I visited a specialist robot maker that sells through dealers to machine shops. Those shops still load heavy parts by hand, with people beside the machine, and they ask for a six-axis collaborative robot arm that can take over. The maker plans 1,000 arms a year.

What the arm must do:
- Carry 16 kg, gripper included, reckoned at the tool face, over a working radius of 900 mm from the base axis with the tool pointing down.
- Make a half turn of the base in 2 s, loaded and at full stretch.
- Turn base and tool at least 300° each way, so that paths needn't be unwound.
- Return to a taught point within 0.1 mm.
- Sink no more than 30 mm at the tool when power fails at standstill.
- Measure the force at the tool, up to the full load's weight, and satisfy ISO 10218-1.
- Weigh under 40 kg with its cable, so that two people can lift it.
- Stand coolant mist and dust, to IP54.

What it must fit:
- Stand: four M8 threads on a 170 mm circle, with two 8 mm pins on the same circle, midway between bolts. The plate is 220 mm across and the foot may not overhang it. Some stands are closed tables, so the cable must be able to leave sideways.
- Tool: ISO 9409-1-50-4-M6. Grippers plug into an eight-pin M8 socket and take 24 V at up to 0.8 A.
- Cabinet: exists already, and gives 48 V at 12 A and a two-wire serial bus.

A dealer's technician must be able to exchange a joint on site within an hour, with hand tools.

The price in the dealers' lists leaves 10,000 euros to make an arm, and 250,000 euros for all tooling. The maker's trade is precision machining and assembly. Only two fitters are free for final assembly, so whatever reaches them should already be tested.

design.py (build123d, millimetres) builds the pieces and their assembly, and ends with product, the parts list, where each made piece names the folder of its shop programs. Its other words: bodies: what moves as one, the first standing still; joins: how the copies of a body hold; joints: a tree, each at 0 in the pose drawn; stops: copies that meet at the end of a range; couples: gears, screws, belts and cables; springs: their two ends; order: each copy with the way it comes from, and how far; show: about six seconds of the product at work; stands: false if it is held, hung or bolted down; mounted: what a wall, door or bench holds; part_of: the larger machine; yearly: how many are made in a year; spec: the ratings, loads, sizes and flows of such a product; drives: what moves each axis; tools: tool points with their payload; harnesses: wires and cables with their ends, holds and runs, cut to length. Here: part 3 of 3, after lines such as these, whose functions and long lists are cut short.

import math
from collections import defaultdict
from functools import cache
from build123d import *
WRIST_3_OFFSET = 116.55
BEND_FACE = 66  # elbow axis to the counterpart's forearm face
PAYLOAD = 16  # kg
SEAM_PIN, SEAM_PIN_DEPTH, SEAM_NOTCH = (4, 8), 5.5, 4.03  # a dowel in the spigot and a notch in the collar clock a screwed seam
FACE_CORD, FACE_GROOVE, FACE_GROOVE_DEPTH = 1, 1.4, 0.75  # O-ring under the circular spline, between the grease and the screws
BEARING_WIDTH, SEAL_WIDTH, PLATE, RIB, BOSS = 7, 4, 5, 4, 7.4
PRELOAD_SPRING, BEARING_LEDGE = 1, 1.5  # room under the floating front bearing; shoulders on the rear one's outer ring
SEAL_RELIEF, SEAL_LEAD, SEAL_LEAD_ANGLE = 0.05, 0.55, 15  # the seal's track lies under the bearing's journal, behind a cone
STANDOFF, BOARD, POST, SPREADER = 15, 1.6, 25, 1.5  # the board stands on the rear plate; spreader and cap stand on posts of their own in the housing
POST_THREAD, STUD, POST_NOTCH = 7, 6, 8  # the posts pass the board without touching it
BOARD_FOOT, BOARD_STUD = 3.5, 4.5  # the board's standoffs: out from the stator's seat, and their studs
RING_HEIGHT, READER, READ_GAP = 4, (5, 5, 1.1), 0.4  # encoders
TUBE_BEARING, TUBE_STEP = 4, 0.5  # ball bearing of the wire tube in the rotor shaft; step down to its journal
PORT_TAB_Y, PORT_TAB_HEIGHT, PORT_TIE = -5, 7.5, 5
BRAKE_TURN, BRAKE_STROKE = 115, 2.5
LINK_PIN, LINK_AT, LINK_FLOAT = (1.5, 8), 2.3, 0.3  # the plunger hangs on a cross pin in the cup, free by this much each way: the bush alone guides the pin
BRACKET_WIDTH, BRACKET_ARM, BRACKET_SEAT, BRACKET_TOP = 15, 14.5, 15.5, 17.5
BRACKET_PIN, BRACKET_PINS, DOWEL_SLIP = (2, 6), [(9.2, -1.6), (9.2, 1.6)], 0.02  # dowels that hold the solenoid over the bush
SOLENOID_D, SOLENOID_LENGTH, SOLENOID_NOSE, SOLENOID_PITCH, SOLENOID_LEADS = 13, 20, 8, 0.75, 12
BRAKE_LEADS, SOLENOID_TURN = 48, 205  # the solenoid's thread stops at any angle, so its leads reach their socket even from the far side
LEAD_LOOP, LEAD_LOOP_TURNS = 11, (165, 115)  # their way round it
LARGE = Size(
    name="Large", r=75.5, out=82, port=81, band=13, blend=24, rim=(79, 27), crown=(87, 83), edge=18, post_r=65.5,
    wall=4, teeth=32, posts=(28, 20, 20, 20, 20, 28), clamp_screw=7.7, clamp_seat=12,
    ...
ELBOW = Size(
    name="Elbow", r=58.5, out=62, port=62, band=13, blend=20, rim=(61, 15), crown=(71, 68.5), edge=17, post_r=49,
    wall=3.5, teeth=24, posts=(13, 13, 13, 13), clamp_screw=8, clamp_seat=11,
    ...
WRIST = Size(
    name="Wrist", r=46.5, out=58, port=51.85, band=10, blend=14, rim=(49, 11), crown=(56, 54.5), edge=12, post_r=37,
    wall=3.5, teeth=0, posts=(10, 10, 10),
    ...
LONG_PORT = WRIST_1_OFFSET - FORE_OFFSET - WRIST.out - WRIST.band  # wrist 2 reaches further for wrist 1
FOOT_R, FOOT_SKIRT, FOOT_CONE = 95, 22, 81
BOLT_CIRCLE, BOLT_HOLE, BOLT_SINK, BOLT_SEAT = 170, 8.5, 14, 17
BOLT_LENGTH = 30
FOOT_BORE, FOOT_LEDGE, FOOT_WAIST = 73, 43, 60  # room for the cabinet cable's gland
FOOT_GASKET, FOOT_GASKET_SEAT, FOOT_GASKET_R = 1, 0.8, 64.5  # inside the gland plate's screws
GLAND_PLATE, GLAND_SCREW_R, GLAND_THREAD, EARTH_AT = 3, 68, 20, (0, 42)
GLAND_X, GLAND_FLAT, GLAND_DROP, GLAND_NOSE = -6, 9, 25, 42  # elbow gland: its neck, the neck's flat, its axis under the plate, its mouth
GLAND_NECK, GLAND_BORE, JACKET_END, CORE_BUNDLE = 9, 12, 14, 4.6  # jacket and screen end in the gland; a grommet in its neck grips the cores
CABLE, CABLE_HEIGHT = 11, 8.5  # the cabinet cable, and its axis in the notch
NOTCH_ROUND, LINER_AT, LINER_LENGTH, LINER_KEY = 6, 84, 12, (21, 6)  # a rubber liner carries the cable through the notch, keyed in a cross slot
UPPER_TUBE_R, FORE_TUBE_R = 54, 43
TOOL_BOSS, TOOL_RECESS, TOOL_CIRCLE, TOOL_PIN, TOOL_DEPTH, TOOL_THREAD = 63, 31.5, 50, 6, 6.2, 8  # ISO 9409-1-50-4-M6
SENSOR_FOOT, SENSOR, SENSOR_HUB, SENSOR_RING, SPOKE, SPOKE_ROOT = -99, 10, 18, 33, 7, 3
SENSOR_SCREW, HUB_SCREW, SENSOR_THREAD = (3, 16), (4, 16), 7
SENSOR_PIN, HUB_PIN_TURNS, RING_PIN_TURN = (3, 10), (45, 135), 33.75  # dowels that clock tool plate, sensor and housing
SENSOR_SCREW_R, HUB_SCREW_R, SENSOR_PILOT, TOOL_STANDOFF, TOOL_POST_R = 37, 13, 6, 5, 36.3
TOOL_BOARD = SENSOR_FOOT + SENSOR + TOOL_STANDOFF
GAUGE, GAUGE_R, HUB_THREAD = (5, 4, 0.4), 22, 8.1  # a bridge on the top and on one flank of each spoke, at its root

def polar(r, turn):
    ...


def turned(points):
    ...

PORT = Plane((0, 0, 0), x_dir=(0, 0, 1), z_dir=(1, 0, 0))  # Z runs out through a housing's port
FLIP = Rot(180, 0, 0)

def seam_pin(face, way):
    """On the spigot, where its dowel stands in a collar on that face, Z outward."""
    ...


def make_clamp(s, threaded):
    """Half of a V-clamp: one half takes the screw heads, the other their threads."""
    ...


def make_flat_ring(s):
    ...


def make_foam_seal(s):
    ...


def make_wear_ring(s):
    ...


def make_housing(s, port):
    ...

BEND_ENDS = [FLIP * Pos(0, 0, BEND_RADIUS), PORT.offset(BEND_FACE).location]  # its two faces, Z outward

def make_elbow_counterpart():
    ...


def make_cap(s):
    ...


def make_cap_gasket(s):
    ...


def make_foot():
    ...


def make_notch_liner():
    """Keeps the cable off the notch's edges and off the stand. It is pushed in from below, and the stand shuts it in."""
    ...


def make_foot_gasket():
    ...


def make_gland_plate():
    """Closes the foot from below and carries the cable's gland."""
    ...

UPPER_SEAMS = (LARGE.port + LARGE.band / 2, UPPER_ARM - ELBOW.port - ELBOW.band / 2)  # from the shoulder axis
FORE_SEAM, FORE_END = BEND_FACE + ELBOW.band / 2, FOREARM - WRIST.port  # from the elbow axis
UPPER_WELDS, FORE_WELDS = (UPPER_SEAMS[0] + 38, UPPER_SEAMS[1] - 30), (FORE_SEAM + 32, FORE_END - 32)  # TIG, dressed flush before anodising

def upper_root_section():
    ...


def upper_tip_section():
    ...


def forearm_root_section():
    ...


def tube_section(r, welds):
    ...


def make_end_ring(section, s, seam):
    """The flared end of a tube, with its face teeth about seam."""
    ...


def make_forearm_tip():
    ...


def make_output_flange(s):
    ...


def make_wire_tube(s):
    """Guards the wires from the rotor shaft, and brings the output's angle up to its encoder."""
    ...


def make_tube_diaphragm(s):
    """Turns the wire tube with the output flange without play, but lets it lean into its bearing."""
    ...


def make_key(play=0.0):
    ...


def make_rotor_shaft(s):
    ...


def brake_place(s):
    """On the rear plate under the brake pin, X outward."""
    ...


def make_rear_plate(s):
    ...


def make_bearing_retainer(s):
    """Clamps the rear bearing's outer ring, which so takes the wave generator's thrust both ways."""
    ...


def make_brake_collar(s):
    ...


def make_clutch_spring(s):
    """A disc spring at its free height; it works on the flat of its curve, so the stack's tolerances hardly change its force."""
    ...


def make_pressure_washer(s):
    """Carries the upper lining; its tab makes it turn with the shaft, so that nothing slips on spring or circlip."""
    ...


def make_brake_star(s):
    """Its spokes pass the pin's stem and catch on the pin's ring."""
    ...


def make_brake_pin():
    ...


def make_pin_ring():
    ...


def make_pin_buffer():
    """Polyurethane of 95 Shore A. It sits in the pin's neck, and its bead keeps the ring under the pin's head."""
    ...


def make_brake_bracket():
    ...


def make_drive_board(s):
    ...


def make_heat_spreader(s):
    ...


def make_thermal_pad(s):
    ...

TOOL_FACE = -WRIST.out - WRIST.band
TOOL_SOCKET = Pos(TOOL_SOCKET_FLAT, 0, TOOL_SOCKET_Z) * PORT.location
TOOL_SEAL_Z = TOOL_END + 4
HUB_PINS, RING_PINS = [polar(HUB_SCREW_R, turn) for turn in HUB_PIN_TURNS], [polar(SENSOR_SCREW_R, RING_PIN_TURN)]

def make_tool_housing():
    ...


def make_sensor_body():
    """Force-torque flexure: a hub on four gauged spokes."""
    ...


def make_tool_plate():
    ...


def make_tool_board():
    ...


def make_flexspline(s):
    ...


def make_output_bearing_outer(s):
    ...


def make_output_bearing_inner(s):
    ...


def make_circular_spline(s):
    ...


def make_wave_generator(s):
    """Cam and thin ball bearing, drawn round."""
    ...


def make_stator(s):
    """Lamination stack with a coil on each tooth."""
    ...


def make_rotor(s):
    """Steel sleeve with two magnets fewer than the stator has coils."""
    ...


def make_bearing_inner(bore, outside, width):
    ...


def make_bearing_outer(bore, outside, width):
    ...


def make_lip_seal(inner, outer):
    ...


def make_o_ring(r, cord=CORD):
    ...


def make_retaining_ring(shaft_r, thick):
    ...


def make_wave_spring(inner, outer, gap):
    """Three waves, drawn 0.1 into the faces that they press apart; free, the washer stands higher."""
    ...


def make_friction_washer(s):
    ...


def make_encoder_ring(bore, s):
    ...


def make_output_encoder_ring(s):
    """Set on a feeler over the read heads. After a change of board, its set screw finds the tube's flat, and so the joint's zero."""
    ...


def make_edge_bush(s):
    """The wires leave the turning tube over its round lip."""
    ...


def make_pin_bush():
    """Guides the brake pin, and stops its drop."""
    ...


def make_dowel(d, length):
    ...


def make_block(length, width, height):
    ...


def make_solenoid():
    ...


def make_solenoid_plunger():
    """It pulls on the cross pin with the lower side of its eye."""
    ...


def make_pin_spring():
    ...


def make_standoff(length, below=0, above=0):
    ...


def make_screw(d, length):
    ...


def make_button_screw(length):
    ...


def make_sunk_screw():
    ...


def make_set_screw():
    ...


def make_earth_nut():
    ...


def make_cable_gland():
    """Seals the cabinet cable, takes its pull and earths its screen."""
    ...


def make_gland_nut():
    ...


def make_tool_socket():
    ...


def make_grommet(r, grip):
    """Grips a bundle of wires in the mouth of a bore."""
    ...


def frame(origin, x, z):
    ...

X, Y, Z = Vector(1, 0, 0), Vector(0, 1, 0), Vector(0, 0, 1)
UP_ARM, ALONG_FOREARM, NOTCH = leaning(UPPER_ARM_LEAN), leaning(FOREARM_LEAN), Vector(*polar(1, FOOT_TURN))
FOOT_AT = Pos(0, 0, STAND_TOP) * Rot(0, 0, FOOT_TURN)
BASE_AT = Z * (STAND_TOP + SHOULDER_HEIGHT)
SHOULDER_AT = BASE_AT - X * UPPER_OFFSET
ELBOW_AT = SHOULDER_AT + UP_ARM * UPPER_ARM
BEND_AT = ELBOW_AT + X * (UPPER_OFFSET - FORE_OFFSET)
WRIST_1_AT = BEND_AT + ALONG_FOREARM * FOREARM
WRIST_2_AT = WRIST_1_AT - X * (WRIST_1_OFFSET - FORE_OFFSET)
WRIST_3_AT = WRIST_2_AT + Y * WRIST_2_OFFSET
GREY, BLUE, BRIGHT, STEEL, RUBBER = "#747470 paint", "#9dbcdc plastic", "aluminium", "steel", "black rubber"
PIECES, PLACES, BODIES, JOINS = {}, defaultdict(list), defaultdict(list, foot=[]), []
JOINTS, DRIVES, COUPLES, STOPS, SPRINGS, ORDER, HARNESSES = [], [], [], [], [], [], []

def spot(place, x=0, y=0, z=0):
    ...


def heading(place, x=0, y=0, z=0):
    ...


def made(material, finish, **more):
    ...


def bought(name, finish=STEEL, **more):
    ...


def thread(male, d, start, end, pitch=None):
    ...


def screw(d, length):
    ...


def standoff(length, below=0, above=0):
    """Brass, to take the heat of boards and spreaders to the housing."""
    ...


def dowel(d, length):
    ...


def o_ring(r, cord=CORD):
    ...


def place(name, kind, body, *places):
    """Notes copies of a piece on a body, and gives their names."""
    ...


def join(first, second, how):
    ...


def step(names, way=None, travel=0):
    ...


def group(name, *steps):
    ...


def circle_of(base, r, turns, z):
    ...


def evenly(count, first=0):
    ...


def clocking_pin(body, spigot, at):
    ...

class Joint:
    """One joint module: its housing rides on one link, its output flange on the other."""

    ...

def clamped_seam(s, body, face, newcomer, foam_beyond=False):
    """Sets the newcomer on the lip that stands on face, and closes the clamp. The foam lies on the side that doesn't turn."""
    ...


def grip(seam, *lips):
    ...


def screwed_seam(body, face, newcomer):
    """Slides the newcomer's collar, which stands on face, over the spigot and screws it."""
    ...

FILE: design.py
def lay_foot(at):
    down, up, plate_z = [0, 0, -1], [0, 0, 1], FOOT_LEDGE - GLAND_PLATE
    foot = place("Foot", made("aluminium 6061-T6", BRIGHT), "foot", at)
    plate = place("Gland plate", made("aluminium 5052-H32", BRIGHT), "foot", at * Pos(0, 0, plate_z))
    neck = thread(True, GLAND_THREAD, [0, 0, 0], [0, 0, GLAND_NECK], 1.5)
    gland = place("Cable gland", bought("elbow cable gland M20 x 1.5 for 7 to 13, with screen contact and sealing ring", grams=90, threads=[neck]), "foot", at * Pos(GLAND_X, 0, plate_z))
    grommet = place("Inlet grommet", bought(f"split grommet {GLAND_BORE} x {CORE_BUNDLE}", RUBBER, material="rubber EPDM"), "foot", at * Pos(GLAND_X, 0, plate_z + GLAND_NECK) * FLIP)
    liner = place("Notch liner", made("rubber EPDM", RUBBER), "foot", at * Pos(LINER_AT, 0))
    join(grommet, gland, "press")
    join(liner, foot, "press")
    nut = place("Gland nut", bought("lock nut M20 x 1.5", material="brass", threads=[thread(False, GLAND_THREAD, [0, 0, 0], [0, 0, 4], 1.5)]), "foot", at * Pos(GLAND_X, 0, FOOT_LEDGE))
    earth = place("Earth screw", bought("ISO4762 M4x10", "zinc steel"), "foot", at * Pos(*EARTH_AT, FOOT_LEDGE + 0.8))
    earth_nut = place("Earth nut", bought("ISO10511 M4", "zinc steel"), "foot", at * Pos(*EARTH_AT, plate_z) * FLIP)
    gasket = place("Foot gasket", made("rubber EPDM", RUBBER), "foot", at * Pos(0, 0, FOOT_LEDGE + FOOT_GASKET_SEAT - FOOT_GASKET))
    screws = place("Gland plate screw", screw(4, 10), "foot", *[seat * FLIP for seat in circle_of(at, GLAND_SCREW_R, evenly(4, 45), plate_z)])
    inlet = group("inlet set", step(plate), step(gland, down, 20), step(nut, up, 20), step(grommet, up, 20), step(earth, up, 20), step(earth_nut, down, 20))
    ORDER.extend([step(foot), step(gasket, down, 40), step(inlet, down, 55), step(screws, down, 40), step(liner, down, 20)])
    return foot


def lay_tube(name, body, at):
    """A drawn tube with an end ring welded to each end: the weldment, and its two rings."""
    tube, root, tip = (place(name + piece, made("aluminium 6061-T6", BRIGHT), body, at) for piece in ("", " root ring", " tip ring"))
    join(root, tube, "weld")
    join(tip, tube, "weld")
    return group(f"{body} weldment", step(tube), step(root, heading(at, z=-1), 20), step(tip, heading(at, z=1), 20)), root, tip


def lay_tool_end(at):
    up, down, top, body = heading(at, z=1), heading(at, z=-1), SENSOR_FOOT + SENSOR, "tool flange"
    housing = place("Tool housing", made("aluminium 6061-T6", BRIGHT), body, at)
    sensor = place("Sensor body", made("aluminium 7075-T6", BRIGHT), body, at * Pos(0, 0, SENSOR_FOOT))
    flanks = [spoke * Pos(0, -SPOKE / 2) * Rot(90, 0, 0) for spoke in circle_of(at, GAUGE_R, evenly(4), top - SENSOR / 2)]
    gauges = place("Strain gauge", bought("strain gauge full bridge 1 kOhm, with leads", "orange plastic", grams=0.02), body, *circle_of(at, GAUGE_R, evenly(4), top), *flanks)
    plate = place("Tool plate", made("aluminium 7075-T6", BRIGHT), body, at)
    seal = place("Tool O-ring", o_ring(TOOL_BOSS / 2 - 0.25), body, at * Pos(0, 0, TOOL_SEAL_Z))
    socket = bought("M8 panel socket, 8 pins, with leads", grams=5, threads=[thread(True, 8, [0, 0, 0], [0, 0, -6], 1)])
    for gauge in gauges:
        join([gauge], sensor, "glue")
    hub_pins, ring_pins = (place("Sensor pin", dowel(*SENSOR_PIN), body, *[at * Pos(x, y, SENSOR_FOOT - SENSOR_PIN[1] / 2) for x, y in pins]) for pins in (HUB_PINS, RING_PINS))
    for pin in hub_pins:
        join([pin], plate, "press")
    join(ring_pins, housing, "press")
    inside = [ring_pins, group("tool plate set", step(plate), step(hub_pins, up, 20), step(seal, down, 20)), group("sensor set", step(sensor), step(gauges, up, 12)),
              place("Sensor screw", screw(*SENSOR_SCREW), body, *circle_of(at, SENSOR_SCREW_R, evenly(8, 22.5), top)),
              place("Tool plate screw", screw(*HUB_SCREW), body, *circle_of(at, HUB_SCREW_R, evenly(8, 22.5), top)),
              place("Tool standoff", standoff(TOOL_STANDOFF, STUD), body, *circle_of(at, TOOL_POST_R, evenly(4, 45), top)),
              place("Tool board", made("FR4", "green"), body, at * Pos(0, 0, TOOL_BOARD)),
              place("Tool board screw", bought("ISO7380 M3x5"), body, *circle_of(at, TOOL_POST_R, evenly(4, 45), TOOL_BOARD + BOARD))]
    steps = [step(names, up, 60) for names in inside]
    return group("tool end", step(housing), *steps, step(place("Tool socket", socket, body, at * TOOL_SOCKET), heading(at, x=1), 20))


base = Joint("base", LARGE, BASE_AT, Z, -X, NOTCH, "base housing", "foot", True, Z)
shoulder = Joint("shoulder", LARGE, SHOULDER_AT, -X, UP_ARM, Z, "upper arm", "base housing", True, -X)
elbow = Joint("elbow", ELBOW, ELBOW_AT, -X, -UP_ARM, ALONG_FOREARM, "upper arm", "forearm", False, -X)
wrist_1 = Joint("wrist 1", WRIST, WRIST_1_AT, X, -ALONG_FOREARM, -Y, "forearm", "wrist 2 housing", False, -X)
wrist_2 = Joint("wrist 2", WRIST, WRIST_2_AT, -Y, X, Z, "wrist 2 housing", "wrist 3 housing", False, Y, "Long wrist housing", LONG_PORT)
wrist_3 = Joint("wrist 3", WRIST, WRIST_3_AT, Z, -Y, Y, "wrist 3 housing", "tool flange", False, -Z, grommet=True)
AXES = [base, shoulder, elbow, wrist_1, wrist_2, wrist_3]

BEND = frame(BEND_AT, ALONG_FOREARM, X)
upper_tube, upper_root, upper_tip = lay_tube("Upper tube", "upper arm", frame(SHOULDER_AT, -X, UP_ARM))
forearm_tube, forearm_root, forearm_tip = lay_tube("Forearm tube", "forearm", BEND * PORT.location)
tool_end = lay_tool_end(wrist_3.out)
foot = lay_foot(FOOT_AT)

bolts = place("Foot bolt", bought(f"ISO4762 M8x{BOLT_LENGTH}", hosted=True), "foot", *circle_of(FOOT_AT, BOLT_CIRCLE / 2, evenly(4, 45), BOLT_SEAT))
ORDER.append(step(bolts, [0, 0, 1], 120))
counterpart = place("Elbow counterpart", made("aluminium A356", GREY), "forearm", BEND)
grip(clamped_seam(LARGE, "foot", base.out * Pos(0, 0, -LARGE.out - LARGE.band), base.module), foot, base.flange)
grip(clamped_seam(LARGE, "base housing", base.port, shoulder.module), base.housing, shoulder.flange)
grip(clamped_seam(LARGE, "upper arm", shoulder.port, upper_tube), shoulder.housing, upper_root)
grip(clamped_seam(ELBOW, "upper arm", elbow.port * Pos(0, 0, ELBOW.band) * FLIP, elbow.module), upper_tip, elbow.housing)
grip(clamped_seam(ELBOW, "forearm", elbow.out * FLIP * Pos(0, 0, ELBOW.out), counterpart, True), counterpart, elbow.flange)
grip(clamped_seam(ELBOW, "forearm", BEND * BEND_ENDS[1], forearm_tube), counterpart, forearm_root)
ORDER.append(clocking_pin("forearm", forearm_tip, BEND * PORT.location * seam_pin(FORE_END, -1)))
for joint in (wrist_1, wrist_2, wrist_3):
    screwed_seam(joint.link, joint.port, joint.module)
grommet = place("Wire grommet", bought(f"split grommet {2 * WRIST.tube[1]} x 3", RUBBER, material="rubber EPDM"), "tool flange", wrist_3.out * Pos(0, 0, WRIST.tube_foot))
join(grommet, wrist_3.tube, "press")
ORDER.append(step(grommet, wrist_3.down, 20))
screwed_seam("tool flange", wrist_3.out * Pos(0, 0, TOOL_FACE), tool_end)
for joint in AXES:
    joint.close()


# ================================================================ wiring
# Supply: 48 V from the cabinet by the cable in the foot, 7.3 A as a rule; earth goes to the foot. The cabinet's electronic fuse charges the boards' capacitors softly, and passes 12 A, and 24 A for two seconds;
# its controller slows a path that would take more. A 5 A fuse on the elbow's board guards the thinner wires of wrist and tool.
# Stop, category 1: the drives ramp down, the brakes fall in, then two contactors cut the 48 V; the cabinet's braking absorber stays on the arm's side of them.
# In each joint either of two processors drops the brake and the gate drivers alone, and so does a supply under 41.6 V; at 24 A, 44 V reach the base.
# 48 V and the RS-485 bus pass from board to board, through each joint's wire tube (plugs J3, J4) and its port (J1, J2).
# Each drive board makes 12 V (gate drivers; brake on J6, 0.75 A to pull, then chopped) and 3.3 V (processors, encoder heads), and drives its motor on J5 (14, 9.3 or 3.3 A; peaks of 16.4, 11.2 or 4 A).
SUPPLY_FUSE, BRAKE_AMPS = 12, 0.75  # A
JOINT_WIRE = "flex PTFE"  # fine strands; the wires lie loose and slack in a joint, and slide on each other as it turns
TOOL_NETS = ["AI2", "AI3", "DI1", "DI0", "+24V", "DO1", "DO0", "GND"]
GAUGE_PADS = [(r, turn) for r, first in ((25, 45), (29, -45)) for turn in evenly(4, first)]
GAUGE_LOOPS = ([(27, 35, 4), (28, 65, 4), (22, 68, 4), (22, 52, 4)],  # the slack for soldering lies in the window between two spokes
               [(21, -35, 1), (22, -68, 1), (29, -70, 1), (30, -52, 3)])
TOOL_COLOURS = ["white", "brown", "green", "yellow", "grey", "pink", "blue", "red"]


def gauge_nets(k):
    return ["+2V5", f"P{k}", f"N{k}", "GND"]


def poles(kind):
    """The pins of a power plug that carry plus and minus."""
    return (2, 1) if kind == "XT30" else (1, 2)


def plug(board, ref, **more):
    return {"board": board, "ref": ref, **more}


def leads(copy, at, **more):
    """The wires that a bought unit comes with, leaving along Z."""
    return {"on": copy, "by": "lead", "at": spot(at), "out": heading(at, z=1), "row": heading(at, y=1), **more}


def shaft_end(j):
    """A wire set's end at a board: its plugs, its tie, and its way from there through the wire tube."""
    s, threaded = j.s, dict(fitted_in_place=j.s is WRIST)  # in a wrist, the crimped wires get their housings after threading
    return dict(power=plug(j.board[0], "J3", **threaded), bus=plug(j.board[0], "J4", **threaded),
                hold={"tie": j.spreader[0], "at": spot(j.at, 0, s.tie_y, s.tie_z), "along": heading(j.at, y=1)},
                way=[spot(j.at, z=s.tube_top - 2), spot(j.at, z=s.flange_face + 10)], tails=s.leads["shaft"], poles=poles(s.power_plugs["J3"]))


def port_end(j):
    s = j.s
    return dict(power=plug(j.board[0], "J1"), bus=plug(j.board[0], "J2"), way=[], tails=s.leads["port"], poles=poles(s.power_plugs["J1"]),
                hold={"tie": j.spreader[0], "at": spot(j.at, s.post_r - 2.5, -0.5, s.spreader + PORT_TIE), "along": j.down})


def tails(end, side):
    """From a tie to its two plugs."""
    power, bus = end["tails"]
    return [[f"power {side}", power, f"tie {side}"], {"via": [f"bus {side}", bus, f"tie {side}"], "cover": "twisted"}]


def wire_set(name, after, first, second, length, size, amps, between=(), rail="+48V"):
    """A power pair and a bus pair from one board to the next, sleeved in the arm's tubes. The bus pair is twisted in itself all the way, not only at its ends."""
    ends = {f"{kind} {side}": end[kind] for side, end in (("in", first), ("out", second)) for kind in ("power", "bus")}
    trunk = ["tie in", length, *first["way"], *between, *second["way"][::-1], "tie out"]
    wires = [[net, f"power in.{start}", f"power out.{end}", f"{size} {colour} {JOINT_WIRE}", amps]
             for net, colour, start, end in zip((rail, "GND"), ("red", "black"), first["poles"], second["poles"])]
    wires += [["BUS_A", "bus in.1", "bus out.1", f"AWG26 white {JOINT_WIRE}", 0.05], ["BUS_B", "bus in.2", "bus out.2", f"AWG26 black {JOINT_WIRE}", 0.05]]
    HARNESSES.append({"name": name, "after": after, "ends": ends, "holds": {"tie in": first["hold"], "tie out": second["hold"]},
                      "runs": [{"via": trunk, "cover": "braid"} if between else trunk, *tails(first, "in"), *tails(second, "out")], "wires": wires})


def inlet_wires():
    """The cabinet cable is fast to the arm, and is unplugged at the cabinet; it is drawn as far as the notch's mouth, simplified.
    Its cores run unbroken to the base's board, and twist between the grommet under the joint and the tie over it."""
    end, plate, out = shaft_end(base), FOOT_AT * Pos(0, 0, FOOT_LEDGE), heading(FOOT_AT, x=-1)
    gland = plate * Pos(GLAND_X, 0, -GLAND_PLATE)
    earth = {"on": "Earth screw-1", "by": "ring M4", "at": spot(plate, *EARTH_AT), "out": out, "row": [0, 0, 1], "after": "Earth screw-1"}
    cores = [("+48V", "power out.2", "AWG16", "red", SUPPLY_FUSE), ("GND", "power out.1", "AWG16", "black", SUPPLY_FUSE),
             ("BUS_A", "bus out.1", "AWG26", "white", 0.05), ("BUS_B", "bus out.2", "AWG26", "black", 0.05), ("PE", "earth.1", "AWG16", "green-yellow", 0)]
    HARNESSES.append({
        "name": "Inlet", "after": base.module[0],
        "ends": {"cabinet": {"by": "open", "at": spot(FOOT_AT, FOOT_R - 1, 0, CABLE_HEIGHT), "out": out},
                 "jacket": {"on": "Cable gland-1", "by": "strip", "at": spot(gland, JACKET_END, 0, -GLAND_DROP), "along": out},
                 "earth": earth, "power out": {**end["power"], "fitted_in_place": True}, "bus out": {**end["bus"], "fitted_in_place": True}},
        "holds": {"liner": {"by": "Notch liner-1", "at": spot(FOOT_AT, LINER_AT, 0, CABLE_HEIGHT), "along": out},
                  "gland": {"by": "Cable gland-1", "at": spot(gland, GLAND_NOSE - 5, 0, -GLAND_DROP), "along": out},
                  "grommet": {"by": "Inlet grommet-1", "at": spot(gland, z=GLAND_NECK - 1), "along": [0, 0, 1]}, "tie out": end["hold"]},
        "runs": [["cabinet", 10, "liner", 53.6, "gland", 23, "jacket"], ["jacket", 41, "grommet"], ["grommet", 245, *end["way"][::-1], "tie out"], *tails(end, "out"),
                 ["grommet", 90, spot(plate, -30, 22, 28), "earth"]],
        "cables": [{"kind": "3x1.35 + 2x0.14 screened robot cable", "d": CABLE, "from": "cabinet", "to": "jacket",
                    "cores": [[net, str(pin), str(pin), f"{colour} {size}", amps] for pin, (net, _, size, colour, amps) in enumerate(cores, 1)]}],
        "wires": [[net, f"jacket.{pin}", to, f"{size} {colour} {JOINT_WIRE}", amps] for pin, (net, to, size, colour, amps) in enumerate(cores, 1)]})


def joint_wires(j):
    s, (size, amps) = j.s, j.s.phase_wire
    coil = j.at * Pos(math.sqrt((s.stator_r - 1.8) ** 2 - s.lead_y ** 2), s.lead_y, s.stack_foot + s.stack + s.winding / 2 + 0.5) * PORT.location
    HARNESSES.append({"name": f"Motor leads, {j.name}", "after": j.stator[0], "ends": {"motor": leads(j.stator[0], coil), "board": plug(j.board[0], "J5", after=j.last)},
                      "runs": [["motor", s.leads["motor"], spot(j.at, s.post_r - 3.5, s.lead_y, s.spreader), "board"]],
                      "wires": [[net, f"motor.{pin}", f"board.{pin}", f"{size} {colour} {JOINT_WIRE}", amps] for pin, (net, colour) in enumerate(zip(s.motor_plug[2], ("yellow", "brown", "blue")), 1)]})
    middle = j.at * brake_place(s) * Rot(0, 0, -BRAKE_TURN) * Pos(0, 0, BRACKET_TOP + SOLENOID_LEADS)
    coil = middle * Rot(0, 0, SOLENOID_TURN) * Pos(SOLENOID_D / 2, 0, 0) * PORT.location
    loop = [spot(middle, *polar(LEAD_LOOP, turn)) for turn in LEAD_LOOP_TURNS]
    HARNESSES.append({"name": f"Brake leads, {j.name}", "after": j.last, "ends": {"brake": leads(j.solenoid[0], coil), "board": plug(j.board[0], "J6")},
                      "runs": [["brake", BRAKE_LEADS, *loop, "board"]],
                      "wires": [["+12V_SAFE", "brake.1", "board.1", "AWG28 red silicone", BRAKE_AMPS], ["BRAKE", "brake.2", "board.2", "AWG28 blue silicone", BRAKE_AMPS]]})


def tool_wires():
    at = wrist_3.out
    HARNESSES.append({"name": "Tool socket leads", "after": "Tool socket-1", "runs": [["socket", 24, "board"]],
                      "ends": {"socket": leads("Tool socket-1", at * TOOL_SOCKET * Pos(0, 0, -6) * FLIP), "board": plug("Tool board-1", "J3", fitted_in_place=True)},
                      "wires": [[net, f"socket.{pin}", f"board.{pin}", f"AWG28 {colour} PTFE", 1 if net in ("+24V", "GND") else 0.1]
                                for pin, (net, colour) in enumerate(zip(TOOL_NETS, TOOL_COLOURS), 1)]})
    for k, gauge in enumerate(PLACES["Strain gauge"], 1):
        flank, spoke = divmod(k - 1, 4)
        loop = [spot(at, *polar(r, 90 * spoke + turn), SENSOR_FOOT + z) for r, turn, z in GAUGE_LOOPS[flank]]
        tabs = Pos(0, 0, GAUGE[2]) if flank else Pos(0, GAUGE[1] / 2, GAUGE[2]) * Rot(0, 0, 90) * PORT.location
        HARNESSES.append({"name": f"Gauge leads {k}", "after": "Tool standoff-4", "runs": [["gauge", 60 if flank else 56, *loop, "board"]],
                          "ends": {"gauge": leads(f"Strain gauge-{k}", gauge * tabs), "board": plug("Tool board-1", f"J{3 + k}", out=wrist_3.down)},
                          "wires": [[net, f"gauge.{pin}", f"board.{pin}", f"AWG32 {colour} PTFE", 0.01]
                                    for pin, (net, colour) in enumerate(zip(gauge_nets(k), ("red", "green", "white", "black")), 1)]})


inlet_wires()
wire_set("Base to shoulder", shoulder.module[0], port_end(base), shaft_end(shoulder), 250, "AWG16", SUPPLY_FUSE)
wire_set("Upper arm", elbow.module[0], port_end(shoulder), port_end(elbow), 470, "AWG16", SUPPLY_FUSE, [spot(shoulder.port, z=10), spot(elbow.port, z=10)])
wire_set("Forearm", wrist_1.module[0], shaft_end(elbow), port_end(wrist_1), 555, "AWG22", 4.5, [spot(BEND, 18, 0, -18), spot(BEND, BEND_FACE), spot(wrist_1.port, z=10)],
         "+48V_WRIST>+48V")
wire_set("Wrist 1 to 2", wrist_2.module[0], shaft_end(wrist_1), port_end(wrist_2), 190, "AWG22", 4)
wire_set("Wrist 2 to 3", wrist_3.module[0], shaft_end(wrist_2), port_end(wrist_3), 180, "AWG22", 3.6)
wire_set("Wrist 3 to tool", grommet[0], shaft_end(wrist_3), dict(power=plug("Tool board-1", "J1"), bus=plug("Tool board-1", "J2"), way=[], tails=(54, 54), poles=poles("Nano-Fit2"),
         hold={"by": grommet[0], "at": spot(wrist_3.at, z=WRIST.tube_foot + 1), "along": wrist_3.down}), 138, "AWG22", 0.6)
for joint in AXES:
    joint_wires(joint)
tool_wires()


def copies(name, piece):
    return [at * piece for at in PLACES[name]]


if __name__ == "__main__":
    assembly = Compound(children=[
        *copies("Foot", make_foot()),  # Foot
        *copies("Gland plate", make_gland_plate()),  # Gland plate
        *copies("Upper tube", turned(tube_section(UPPER_TUBE_R, UPPER_WELDS))),  # Upper tube
        *copies("Upper tube root ring", make_end_ring(upper_root_section(), LARGE, Pos(0, 0, UPPER_SEAMS[0]) * FLIP)),  # Upper tube root ring
        *copies("Upper tube tip ring", make_end_ring(upper_tip_section(), ELBOW, Pos(0, 0, UPPER_SEAMS[1]))),  # Upper tube tip ring
        *copies("Elbow counterpart", make_elbow_counterpart()),  # Elbow counterpart
        *copies("Forearm tube", turned(tube_section(FORE_TUBE_R, FORE_WELDS))),  # Forearm tube
        *copies("Forearm tube root ring", make_end_ring(forearm_root_section(), ELBOW, Pos(0, 0, FORE_SEAM) * FLIP)),  # Forearm tube root ring
        *copies("Forearm tube tip ring", make_forearm_tip()),  # Forearm tube tip ring
        *copies("Long wrist housing", make_housing(WRIST, LONG_PORT)),  # Long wrist housing
        *copies("Large housing", make_housing(LARGE, LARGE.port)),  # Large housing
        *copies("Large cap", make_cap(LARGE)),  # Large cap
        *copies("Large cap gasket", make_cap_gasket(LARGE)),  # Large cap gasket
        *copies("Large flat ring", make_flat_ring(LARGE)),  # Large flat ring
        *copies("Large wear ring", make_wear_ring(LARGE)),  # Large wear ring
        *copies("Large output flange", make_output_flange(LARGE)),  # Large output flange
        *copies("Large wire tube", make_wire_tube(LARGE)),  # Large wire tube
        *copies("Large tube diaphragm", make_tube_diaphragm(LARGE)),  # Large tube diaphragm
        *copies("Large rotor shaft", make_rotor_shaft(LARGE)),  # Large rotor shaft
        *copies("Large rear plate", make_rear_plate(LARGE)),  # Large rear plate
        *copies("Large bearing retainer", make_bearing_retainer(LARGE)),  # Large bearing retainer
        *copies("Large brake collar", make_brake_collar(LARGE)),  # Large brake collar
        *copies("Large brake star", make_brake_star(LARGE)),  # Large brake star
        *copies("Large pressure washer", make_pressure_washer(LARGE)),  # Large pressure washer
        *copies("Large drive board", make_drive_board(LARGE)),  # Large drive board
        *copies("Large heat spreader", make_heat_spreader(LARGE)),  # Large heat spreader
        *copies("Large thermal pad", make_thermal_pad(LARGE)),  # Large thermal pad
        *copies("Large stator", make_stator(LARGE)),  # Large stator
        *copies("Large rotor", make_rotor(LARGE)),  # Large rotor
        *copies("Large flexspline", make_flexspline(LARGE)),  # Large flexspline
        *copies("Large circular spline", make_circular_spline(LARGE)),  # Large circular spline
        *copies("Large wave generator", make_wave_generator(LARGE)),  # Large wave generator
        *copies("Large output bearing outer", make_output_bearing_outer(LARGE)),  # Large output bearing outer
        *copies("Large output bearing inner", make_output_bearing_inner(LARGE)),  # Large output bearing inner
        *copies("Large friction washer", make_friction_washer(LARGE)),  # Large friction washer
        *copies("Large motor bearing inner", make_bearing_inner(LARGE.shaft_r, LARGE.bearing_r, BEARING_WIDTH)),  # Large motor bearing inner
        *copies("Large motor bearing outer", make_bearing_outer(LARGE.shaft_r, LARGE.bearing_r, BEARING_WIDTH)),  # Large motor bearing outer
        *copies("Large motor seal", make_lip_seal(LARGE.shaft_r - SEAL_RELIEF, LARGE.seal_r[1])),  # Large motor seal
        *copies("Large output seal", make_lip_seal(LARGE.cam_r, LARGE.seal_r[0])),  # Large output seal
        *copies("Large brim O-ring", make_o_ring(LARGE.brim_ring_r)),  # Large brim O-ring
        *copies("Large flange O-ring", make_o_ring((LARGE.face_ring + FACE_CORD) / 2, FACE_CORD)),  # Large flange O-ring
        *copies("Large cam circlip", make_retaining_ring(LARGE.cam_r, LARGE.clip)),  # Large cam circlip
        *copies("Large clutch circlip", make_retaining_ring(LARGE.shaft_r, LARGE.clip)),  # Large clutch circlip
        *copies("Large preload spring", make_wave_spring(LARGE.bearing_r - 1.9, LARGE.bearing_r - 0.3, PRELOAD_SPRING)),  # Large preload spring
        *copies("Large clutch spring", make_clutch_spring(LARGE)),  # Large clutch spring
        *copies("Large motor encoder ring", make_encoder_ring(LARGE.ring_seat_r, LARGE)),  # Large motor encoder ring
        *copies("Large output encoder ring", make_output_encoder_ring(LARGE)),  # Large output encoder ring
        *copies("Large tube bearing inner", make_bearing_inner(LARGE.journal_r, LARGE.tube_bearing[1], TUBE_BEARING)),  # Large tube bearing inner
        *copies("Large tube bearing outer", make_bearing_outer(LARGE.journal_r, LARGE.tube_bearing[1], TUBE_BEARING)),  # Large tube bearing outer
        *copies("Large edge bush", make_edge_bush(LARGE)),  # Large edge bush
        *copies("Large gear screw", make_screw(*LARGE.gear_screw)),  # Large gear screw
        *copies("Large output screw", make_screw(*LARGE.output_screw)),  # Large output screw
        *copies("Large threaded clamp", make_clamp(LARGE, True)),  # Large threaded clamp
        *copies("Large plain clamp", make_clamp(LARGE, False)),  # Large plain clamp
        *copies("Large foam seal", make_foam_seal(LARGE)),  # Large foam seal
        *copies("Elbow housing", make_housing(ELBOW, ELBOW.port)),  # Elbow housing
        *copies("Elbow cap", make_cap(ELBOW)),  # Elbow cap
        *copies("Elbow cap gasket", make_cap_gasket(ELBOW)),  # Elbow cap gasket
        *copies("Elbow flat ring", make_flat_ring(ELBOW)),  # Elbow flat ring
        *copies("Elbow wear ring", make_wear_ring(ELBOW)),  # Elbow wear ring
        *copies("Elbow output flange", make_output_flange(ELBOW)),  # Elbow output flange
        *copies("Elbow wire tube", make_wire_tube(ELBOW)),  # Elbow wire tube
        *copies("Elbow tube diaphragm", make_tube_diaphragm(ELBOW)),  # Elbow tube diaphragm
        *copies("Elbow rotor shaft", make_rotor_shaft(ELBOW)),  # Elbow rotor shaft
        *copies("Elbow rear plate", make_rear_plate(ELBOW)),  # Elbow rear plate
        *copies("Elbow bearing retainer", make_bearing_retainer(ELBOW)),  # Elbow bearing retainer
        *copies("Elbow brake collar", make_brake_collar(ELBOW)),  # Elbow brake collar
        *copies("Elbow brake star", make_brake_star(ELBOW)),  # Elbow brake star
        *copies("Elbow pressure washer", make_pressure_washer(ELBOW)),  # Elbow pressure washer
        *copies("Elbow drive board", make_drive_board(ELBOW)),  # Elbow drive board
        *copies("Elbow heat spreader", make_heat_spreader(ELBOW)),  # Elbow heat spreader
        *copies("Elbow thermal pad", make_thermal_pad(ELBOW)),  # Elbow thermal pad
        *copies("Elbow stator", make_stator(ELBOW)),  # Elbow stator
        *copies("Elbow rotor", make_rotor(ELBOW)),  # Elbow rotor
        *copies("Elbow flexspline", make_flexspline(ELBOW)),  # Elbow flexspline
        *copies("Elbow circular spline", make_circular_spline(ELBOW)),  # Elbow circular spline
        *copies("Elbow wave generator", make_wave_generator(ELBOW)),  # Elbow wave generator
        *copies("Elbow output bearing outer", make_output_bearing_outer(ELBOW)),  # Elbow output bearing outer
        *copies("Elbow output bearing inner", make_output_bearing_inner(ELBOW)),  # Elbow output bearing inner
        *copies("Elbow friction washer", make_friction_washer(ELBOW)),  # Elbow friction washer
        *copies("Elbow motor bearing inner", make_bearing_inner(ELBOW.shaft_r, ELBOW.bearing_r, BEARING_WIDTH)),  # Elbow motor bearing inner
        *copies("Elbow motor bearing outer", make_bearing_outer(ELBOW.shaft_r, ELBOW.bearing_r, BEARING_WIDTH)),  # Elbow motor bearing outer
        *copies("Elbow motor seal", make_lip_seal(ELBOW.shaft_r - SEAL_RELIEF, ELBOW.seal_r[1])),  # Elbow motor seal
        *copies("Elbow output seal", make_lip_seal(ELBOW.cam_r, ELBOW.seal_r[0])),  # Elbow output seal
        *copies("Elbow brim O-ring", make_o_ring(ELBOW.brim_ring_r)),  # Elbow brim O-ring
        *copies("Elbow flange O-ring", make_o_ring((ELBOW.face_ring + FACE_CORD) / 2, FACE_CORD)),  # Elbow flange O-ring
        *copies("Elbow cam circlip", make_retaining_ring(ELBOW.cam_r, ELBOW.clip)),  # Elbow cam circlip
        *copies("Elbow clutch circlip", make_retaining_ring(ELBOW.shaft_r, ELBOW.clip)),  # Elbow clutch circlip
        *copies("Elbow preload spring", make_wave_spring(ELBOW.bearing_r - 1.9, ELBOW.bearing_r - 0.3, PRELOAD_SPRING)),  # Elbow preload spring
        *copies("Elbow clutch spring", make_clutch_spring(ELBOW)),  # Elbow clutch spring
        *copies("Elbow motor encoder ring", make_encoder_ring(ELBOW.ring_seat_r, ELBOW)),  # Elbow motor encoder ring
        *copies("Elbow output encoder ring", make_output_encoder_ring(ELBOW)),  # Elbow output encoder ring
        *copies("Elbow tube bearing inner", make_bearing_inner(ELBOW.journal_r, ELBOW.tube_bearing[1], TUBE_BEARING)),  # Elbow tube bearing inner
        *copies("Elbow tube bearing outer", make_bearing_outer(ELBOW.journal_r, ELBOW.tube_bearing[1], TUBE_BEARING)),  # Elbow tube bearing outer
        *copies("Elbow edge bush", make_edge_bush(ELBOW)),  # Elbow edge bush
        *copies("Elbow gear screw", make_screw(*ELBOW.gear_screw)),  # Elbow gear screw
        *copies("Elbow output screw", make_screw(*ELBOW.output_screw)),  # Elbow output screw
        *copies("Elbow threaded clamp", make_clamp(ELBOW, True)),  # Elbow threaded clamp
        *copies("Elbow plain clamp", make_clamp(ELBOW, False)),  # Elbow plain clamp
        *copies("Elbow foam seal", make_foam_seal(ELBOW)),  # Elbow foam seal
        *copies("Wrist housing", make_housing(WRIST, WRIST.port)),  # Wrist housing
        *copies("Wrist cap", make_cap(WRIST)),  # Wrist cap
        *copies("Wrist cap gasket", make_cap_gasket(WRIST)),  # Wrist cap gasket
        *copies("Wrist flat ring", make_flat_ring(WRIST)),  # Wrist flat ring
        *copies("Wrist wear ring", make_wear_ring(WRIST)),  # Wrist wear ring
        *copies("Wrist output flange", make_output_flange(WRIST)),  # Wrist output flange
        *copies("Wrist wire tube", make_wire_tube(WRIST)),  # Wrist wire tube
        *copies("Wrist tube diaphragm", make_tube_diaphragm(WRIST)),  # Wrist tube diaphragm
        *copies("Wrist rotor shaft", make_rotor_shaft(WRIST)),  # Wrist rotor shaft
        *copies("Wrist rear plate", make_rear_plate(WRIST)),  # Wrist rear plate
        *copies("Wrist bearing retainer", make_bearing_retainer(WRIST)),  # Wrist bearing retainer
        *copies("Wrist brake collar", make_brake_collar(WRIST)),  # Wrist brake collar
        *copies("Wrist brake star", make_brake_star(WRIST)),  # Wrist brake star
        *copies("Wrist pressure washer", make_pressure_washer(WRIST)),  # Wrist pressure washer
        *copies("Wrist drive board", make_drive_board(WRIST)),  # Wrist drive board
        *copies("Wrist heat spreader", make_heat_spreader(WRIST)),  # Wrist heat spreader
        *copies("Wrist thermal pad", make_thermal_pad(WRIST)),  # Wrist thermal pad
        *copies("Wrist stator", make_stator(WRIST)),  # Wrist stator
        *copies("Wrist rotor", make_rotor(WRIST)),  # Wrist rotor
        *copies("Wrist flexspline", make_flexspline(WRIST)),  # Wrist flexspline
        *copies("Wrist circular spline", make_circular_spline(WRIST)),  # Wrist circular spline
        *copies("Wrist wave generator", make_wave_generator(WRIST)),  # Wrist wave generator
        *copies("Wrist output bearing outer", make_output_bearing_outer(WRIST)),  # Wrist output bearing outer
        *copies("Wrist output bearing inner", make_output_bearing_inner(WRIST)),  # Wrist output bearing inner
        *copies("Wrist friction washer", make_friction_washer(WRIST)),  # Wrist friction washer
        *copies("Wrist motor bearing inner", make_bearing_inner(WRIST.shaft_r, WRIST.bearing_r, BEARING_WIDTH)),  # Wrist motor bearing inner
        *copies("Wrist motor bearing outer", make_bearing_outer(WRIST.shaft_r, WRIST.bearing_r, BEARING_WIDTH)),  # Wrist motor bearing outer
        *copies("Wrist motor seal", make_lip_seal(WRIST.shaft_r - SEAL_RELIEF, WRIST.seal_r[1])),  # Wrist motor seal
        *copies("Wrist output seal", make_lip_seal(WRIST.cam_r, WRIST.seal_r[0])),  # Wrist output seal
        *copies("Wrist brim O-ring", make_o_ring(WRIST.brim_ring_r)),  # Wrist brim O-ring
        *copies("Wrist flange O-ring", make_o_ring((WRIST.face_ring + FACE_CORD) / 2, FACE_CORD)),  # Wrist flange O-ring
        *copies("Wrist cam circlip", make_retaining_ring(WRIST.cam_r, WRIST.clip)),  # Wrist cam circlip
        *copies("Wrist clutch circlip", make_retaining_ring(WRIST.shaft_r, WRIST.clip)),  # Wrist clutch circlip
        *copies("Wrist preload spring", make_wave_spring(WRIST.bearing_r - 1.9, WRIST.bearing_r - 0.3, PRELOAD_SPRING)),  # Wrist preload spring
        *copies("Wrist clutch spring", make_clutch_spring(WRIST)),  # Wrist clutch spring
        *copies("Wrist motor encoder ring", make_encoder_ring(WRIST.ring_seat_r, WRIST)),  # Wrist motor encoder ring
        *copies("Wrist output encoder ring", make_output_encoder_ring(WRIST)),  # Wrist output encoder ring
        *copies("Wrist tube bearing inner", make_bearing_inner(WRIST.journal_r, WRIST.tube_bearing[1], TUBE_BEARING)),  # Wrist tube bearing inner
        *copies("Wrist tube bearing outer", make_bearing_outer(WRIST.journal_r, WRIST.tube_bearing[1], TUBE_BEARING)),  # Wrist tube bearing outer
        *copies("Wrist edge bush", make_edge_bush(WRIST)),  # Wrist edge bush
        *copies("Wrist gear screw", make_screw(*WRIST.gear_screw)),  # Wrist gear screw
        *copies("Wrist output screw", make_screw(*WRIST.output_screw)),  # Wrist output screw
        *copies("Shaft key", make_key()),  # Shaft key
        *copies("Brake pin", make_brake_pin()),  # Brake pin
        *copies("Brake pin ring", make_pin_ring()),  # Brake pin ring
        *copies("Brake pin buffer", make_pin_buffer()),  # Brake pin buffer
        *copies("Plunger cross pin", make_dowel(*LINK_PIN)),  # Plunger cross pin
        *copies("Bracket pin", make_dowel(*BRACKET_PIN)),  # Bracket pin
        *copies("Brake pin bush", make_pin_bush()),  # Brake pin bush
        *copies("Brake pin spring", make_pin_spring()),  # Brake pin spring
        *copies("Brake bracket", make_brake_bracket()),  # Brake bracket
        *copies("Solenoid plunger", make_solenoid_plunger()),  # Solenoid plunger
        *copies("Brake solenoid", make_solenoid()),  # Brake solenoid
        *copies("Motor encoder head", make_block(*READER)),  # Motor encoder head
        *copies("Output encoder head", make_block(*READER)),  # Output encoder head
        *copies("Tool housing", make_tool_housing()),  # Tool housing
        *copies("Sensor body", make_sensor_body()),  # Sensor body
        *copies("Tool plate", make_tool_plate()),  # Tool plate
        *copies("Tool board", make_tool_board()),  # Tool board
        *copies("Tool socket", make_tool_socket()),  # Tool socket
        *copies("Wire grommet", make_grommet(WRIST.tube[1], 1.5)),  # Wire grommet
        *copies("Inlet grommet", make_grommet(GLAND_BORE / 2, CORE_BUNDLE / 2)),  # Inlet grommet
        *copies("Notch liner", make_notch_liner()),  # Notch liner
        *copies("Cable gland", make_cable_gland()),  # Cable gland
        *copies("Gland nut", make_gland_nut()),  # Gland nut
        *copies("Seam screw", make_sunk_screw()),  # Seam screw
        *copies("Seam pin", make_dowel(*SEAM_PIN)),  # Seam pin
        *copies("Sensor pin", make_dowel(*SENSOR_PIN)),  # Sensor pin
        *copies("Retainer screw", make_sunk_screw()),  # Retainer screw
        *copies("Strain gauge", make_block(*GAUGE)),  # Strain gauge
        *copies("Tool O-ring", make_o_ring(TOOL_BOSS / 2 - 0.25)),  # Tool O-ring
        *copies("Board standoff", make_standoff(STANDOFF, BOARD_STUD)),  # Board standoff
        *copies("Spreader standoff", make_standoff(POST, STUD, STUD)),  # Spreader standoff
        *copies("Tool standoff", make_standoff(TOOL_STANDOFF, STUD)),  # Tool standoff
        *copies("Cap standoff 10", make_standoff(10)),  # Cap standoff 10
        *copies("Cap standoff 13", make_standoff(13)),  # Cap standoff 13
        *copies("Cap standoff 20", make_standoff(20)),  # Cap standoff 20
        *copies("Cap standoff 28", make_standoff(28)),  # Cap standoff 28
        *copies("Board screw", make_button_screw(6)),  # Board screw
        *copies("Diaphragm screw", make_button_screw(6)),  # Diaphragm screw
        *copies("Cap screw", make_button_screw(6)),  # Cap screw
        *copies("Tool board screw", make_button_screw(5)),  # Tool board screw
        *copies("Rear plate screw", make_screw(3, 10)),  # Rear plate screw
        *copies("Bracket screw", make_screw(2.5, 20)),  # Bracket screw
        *copies("Clamp screw", make_screw(5, 20)),  # Clamp screw
        *copies("Sensor screw", make_screw(*SENSOR_SCREW)),  # Sensor screw
        *copies("Tool plate screw", make_screw(*HUB_SCREW)),  # Tool plate screw
        *copies("Gland plate screw", make_screw(4, 10)),  # Gland plate screw
        *copies("Earth screw", make_screw(4, 10)),  # Earth screw
        *copies("Earth nut", make_earth_nut()),  # Earth nut
        *copies("Foot gasket", make_foot_gasket()),  # Foot gasket
        *copies("Encoder set screw", make_set_screw()),  # Encoder set screw
        *copies("Foot bolt", make_screw(8, BOLT_LENGTH)),  # Foot bolt
    ])

product = {
    "name": "Six-axis collaborative robot arm, 16 kg, 900 mm",
    "yearly": 1000,
    "pieces": PIECES,
    "bodies": BODIES,
    "joins": JOINS,
    "joints": sorted(JOINTS, key=lambda joint: joint["name"] not in [j.name for j in AXES]),
    "drives": sorted(DRIVES, key=lambda drive: "brake" not in drive),
    "couples": COUPLES,
    "stops": STOPS,
    "springs": SPRINGS,
    "tools": [{"on": "Tool plate-1", "at": spot(wrist_3.out, z=-WRIST_3_OFFSET), "payload_kg": PAYLOAD}],
    "harnesses": HARNESSES,
    "order": ORDER,
    "show": [
        {"move": {"shoulder": 12, "elbow": 22, "wrist 1": -34}, "seconds": 0.9},
        {"move": {"shoulder": -25, "elbow": 15, "wrist 1": 10}, "seconds": 0.9},
        {"move": {"base": -120, "shoulder": -35, "elbow": 40, "wrist 1": -95, "wrist 2": 45, "wrist 3": 180}, "seconds": 1.6},
        {"move": {"shoulder": -5, "elbow": 10, "wrist 2": -20, "wrist 3": 360}, "seconds": 1.5},
        {"move": {"base": 0, "shoulder": 0, "elbow": 0, "wrist 1": 0, "wrist 2": 0, "wrist 3": 0}, "seconds": 3}],
    "stands": False,
    "mounted": foot + bolts,
    "part_of": "robot cell",
    "spec": {"grams": 33100,  # with the 6 m cable to the cabinet, which is left out
             "volts": 48, "watts": 350, "ip": 54, "mates": [["Foot-1", f"PCD {BOLT_CIRCLE}"], ["Tool plate-1", f"PCD {TOOL_CIRCLE}"]],
             "loads": [{"on": "Tool plate-1", "newtons": round(PAYLOAD * 9.81), "way": [0, 0, -1], "at": spot(wrist_3.out, z=-WRIST_3_OFFSET)}]},
}
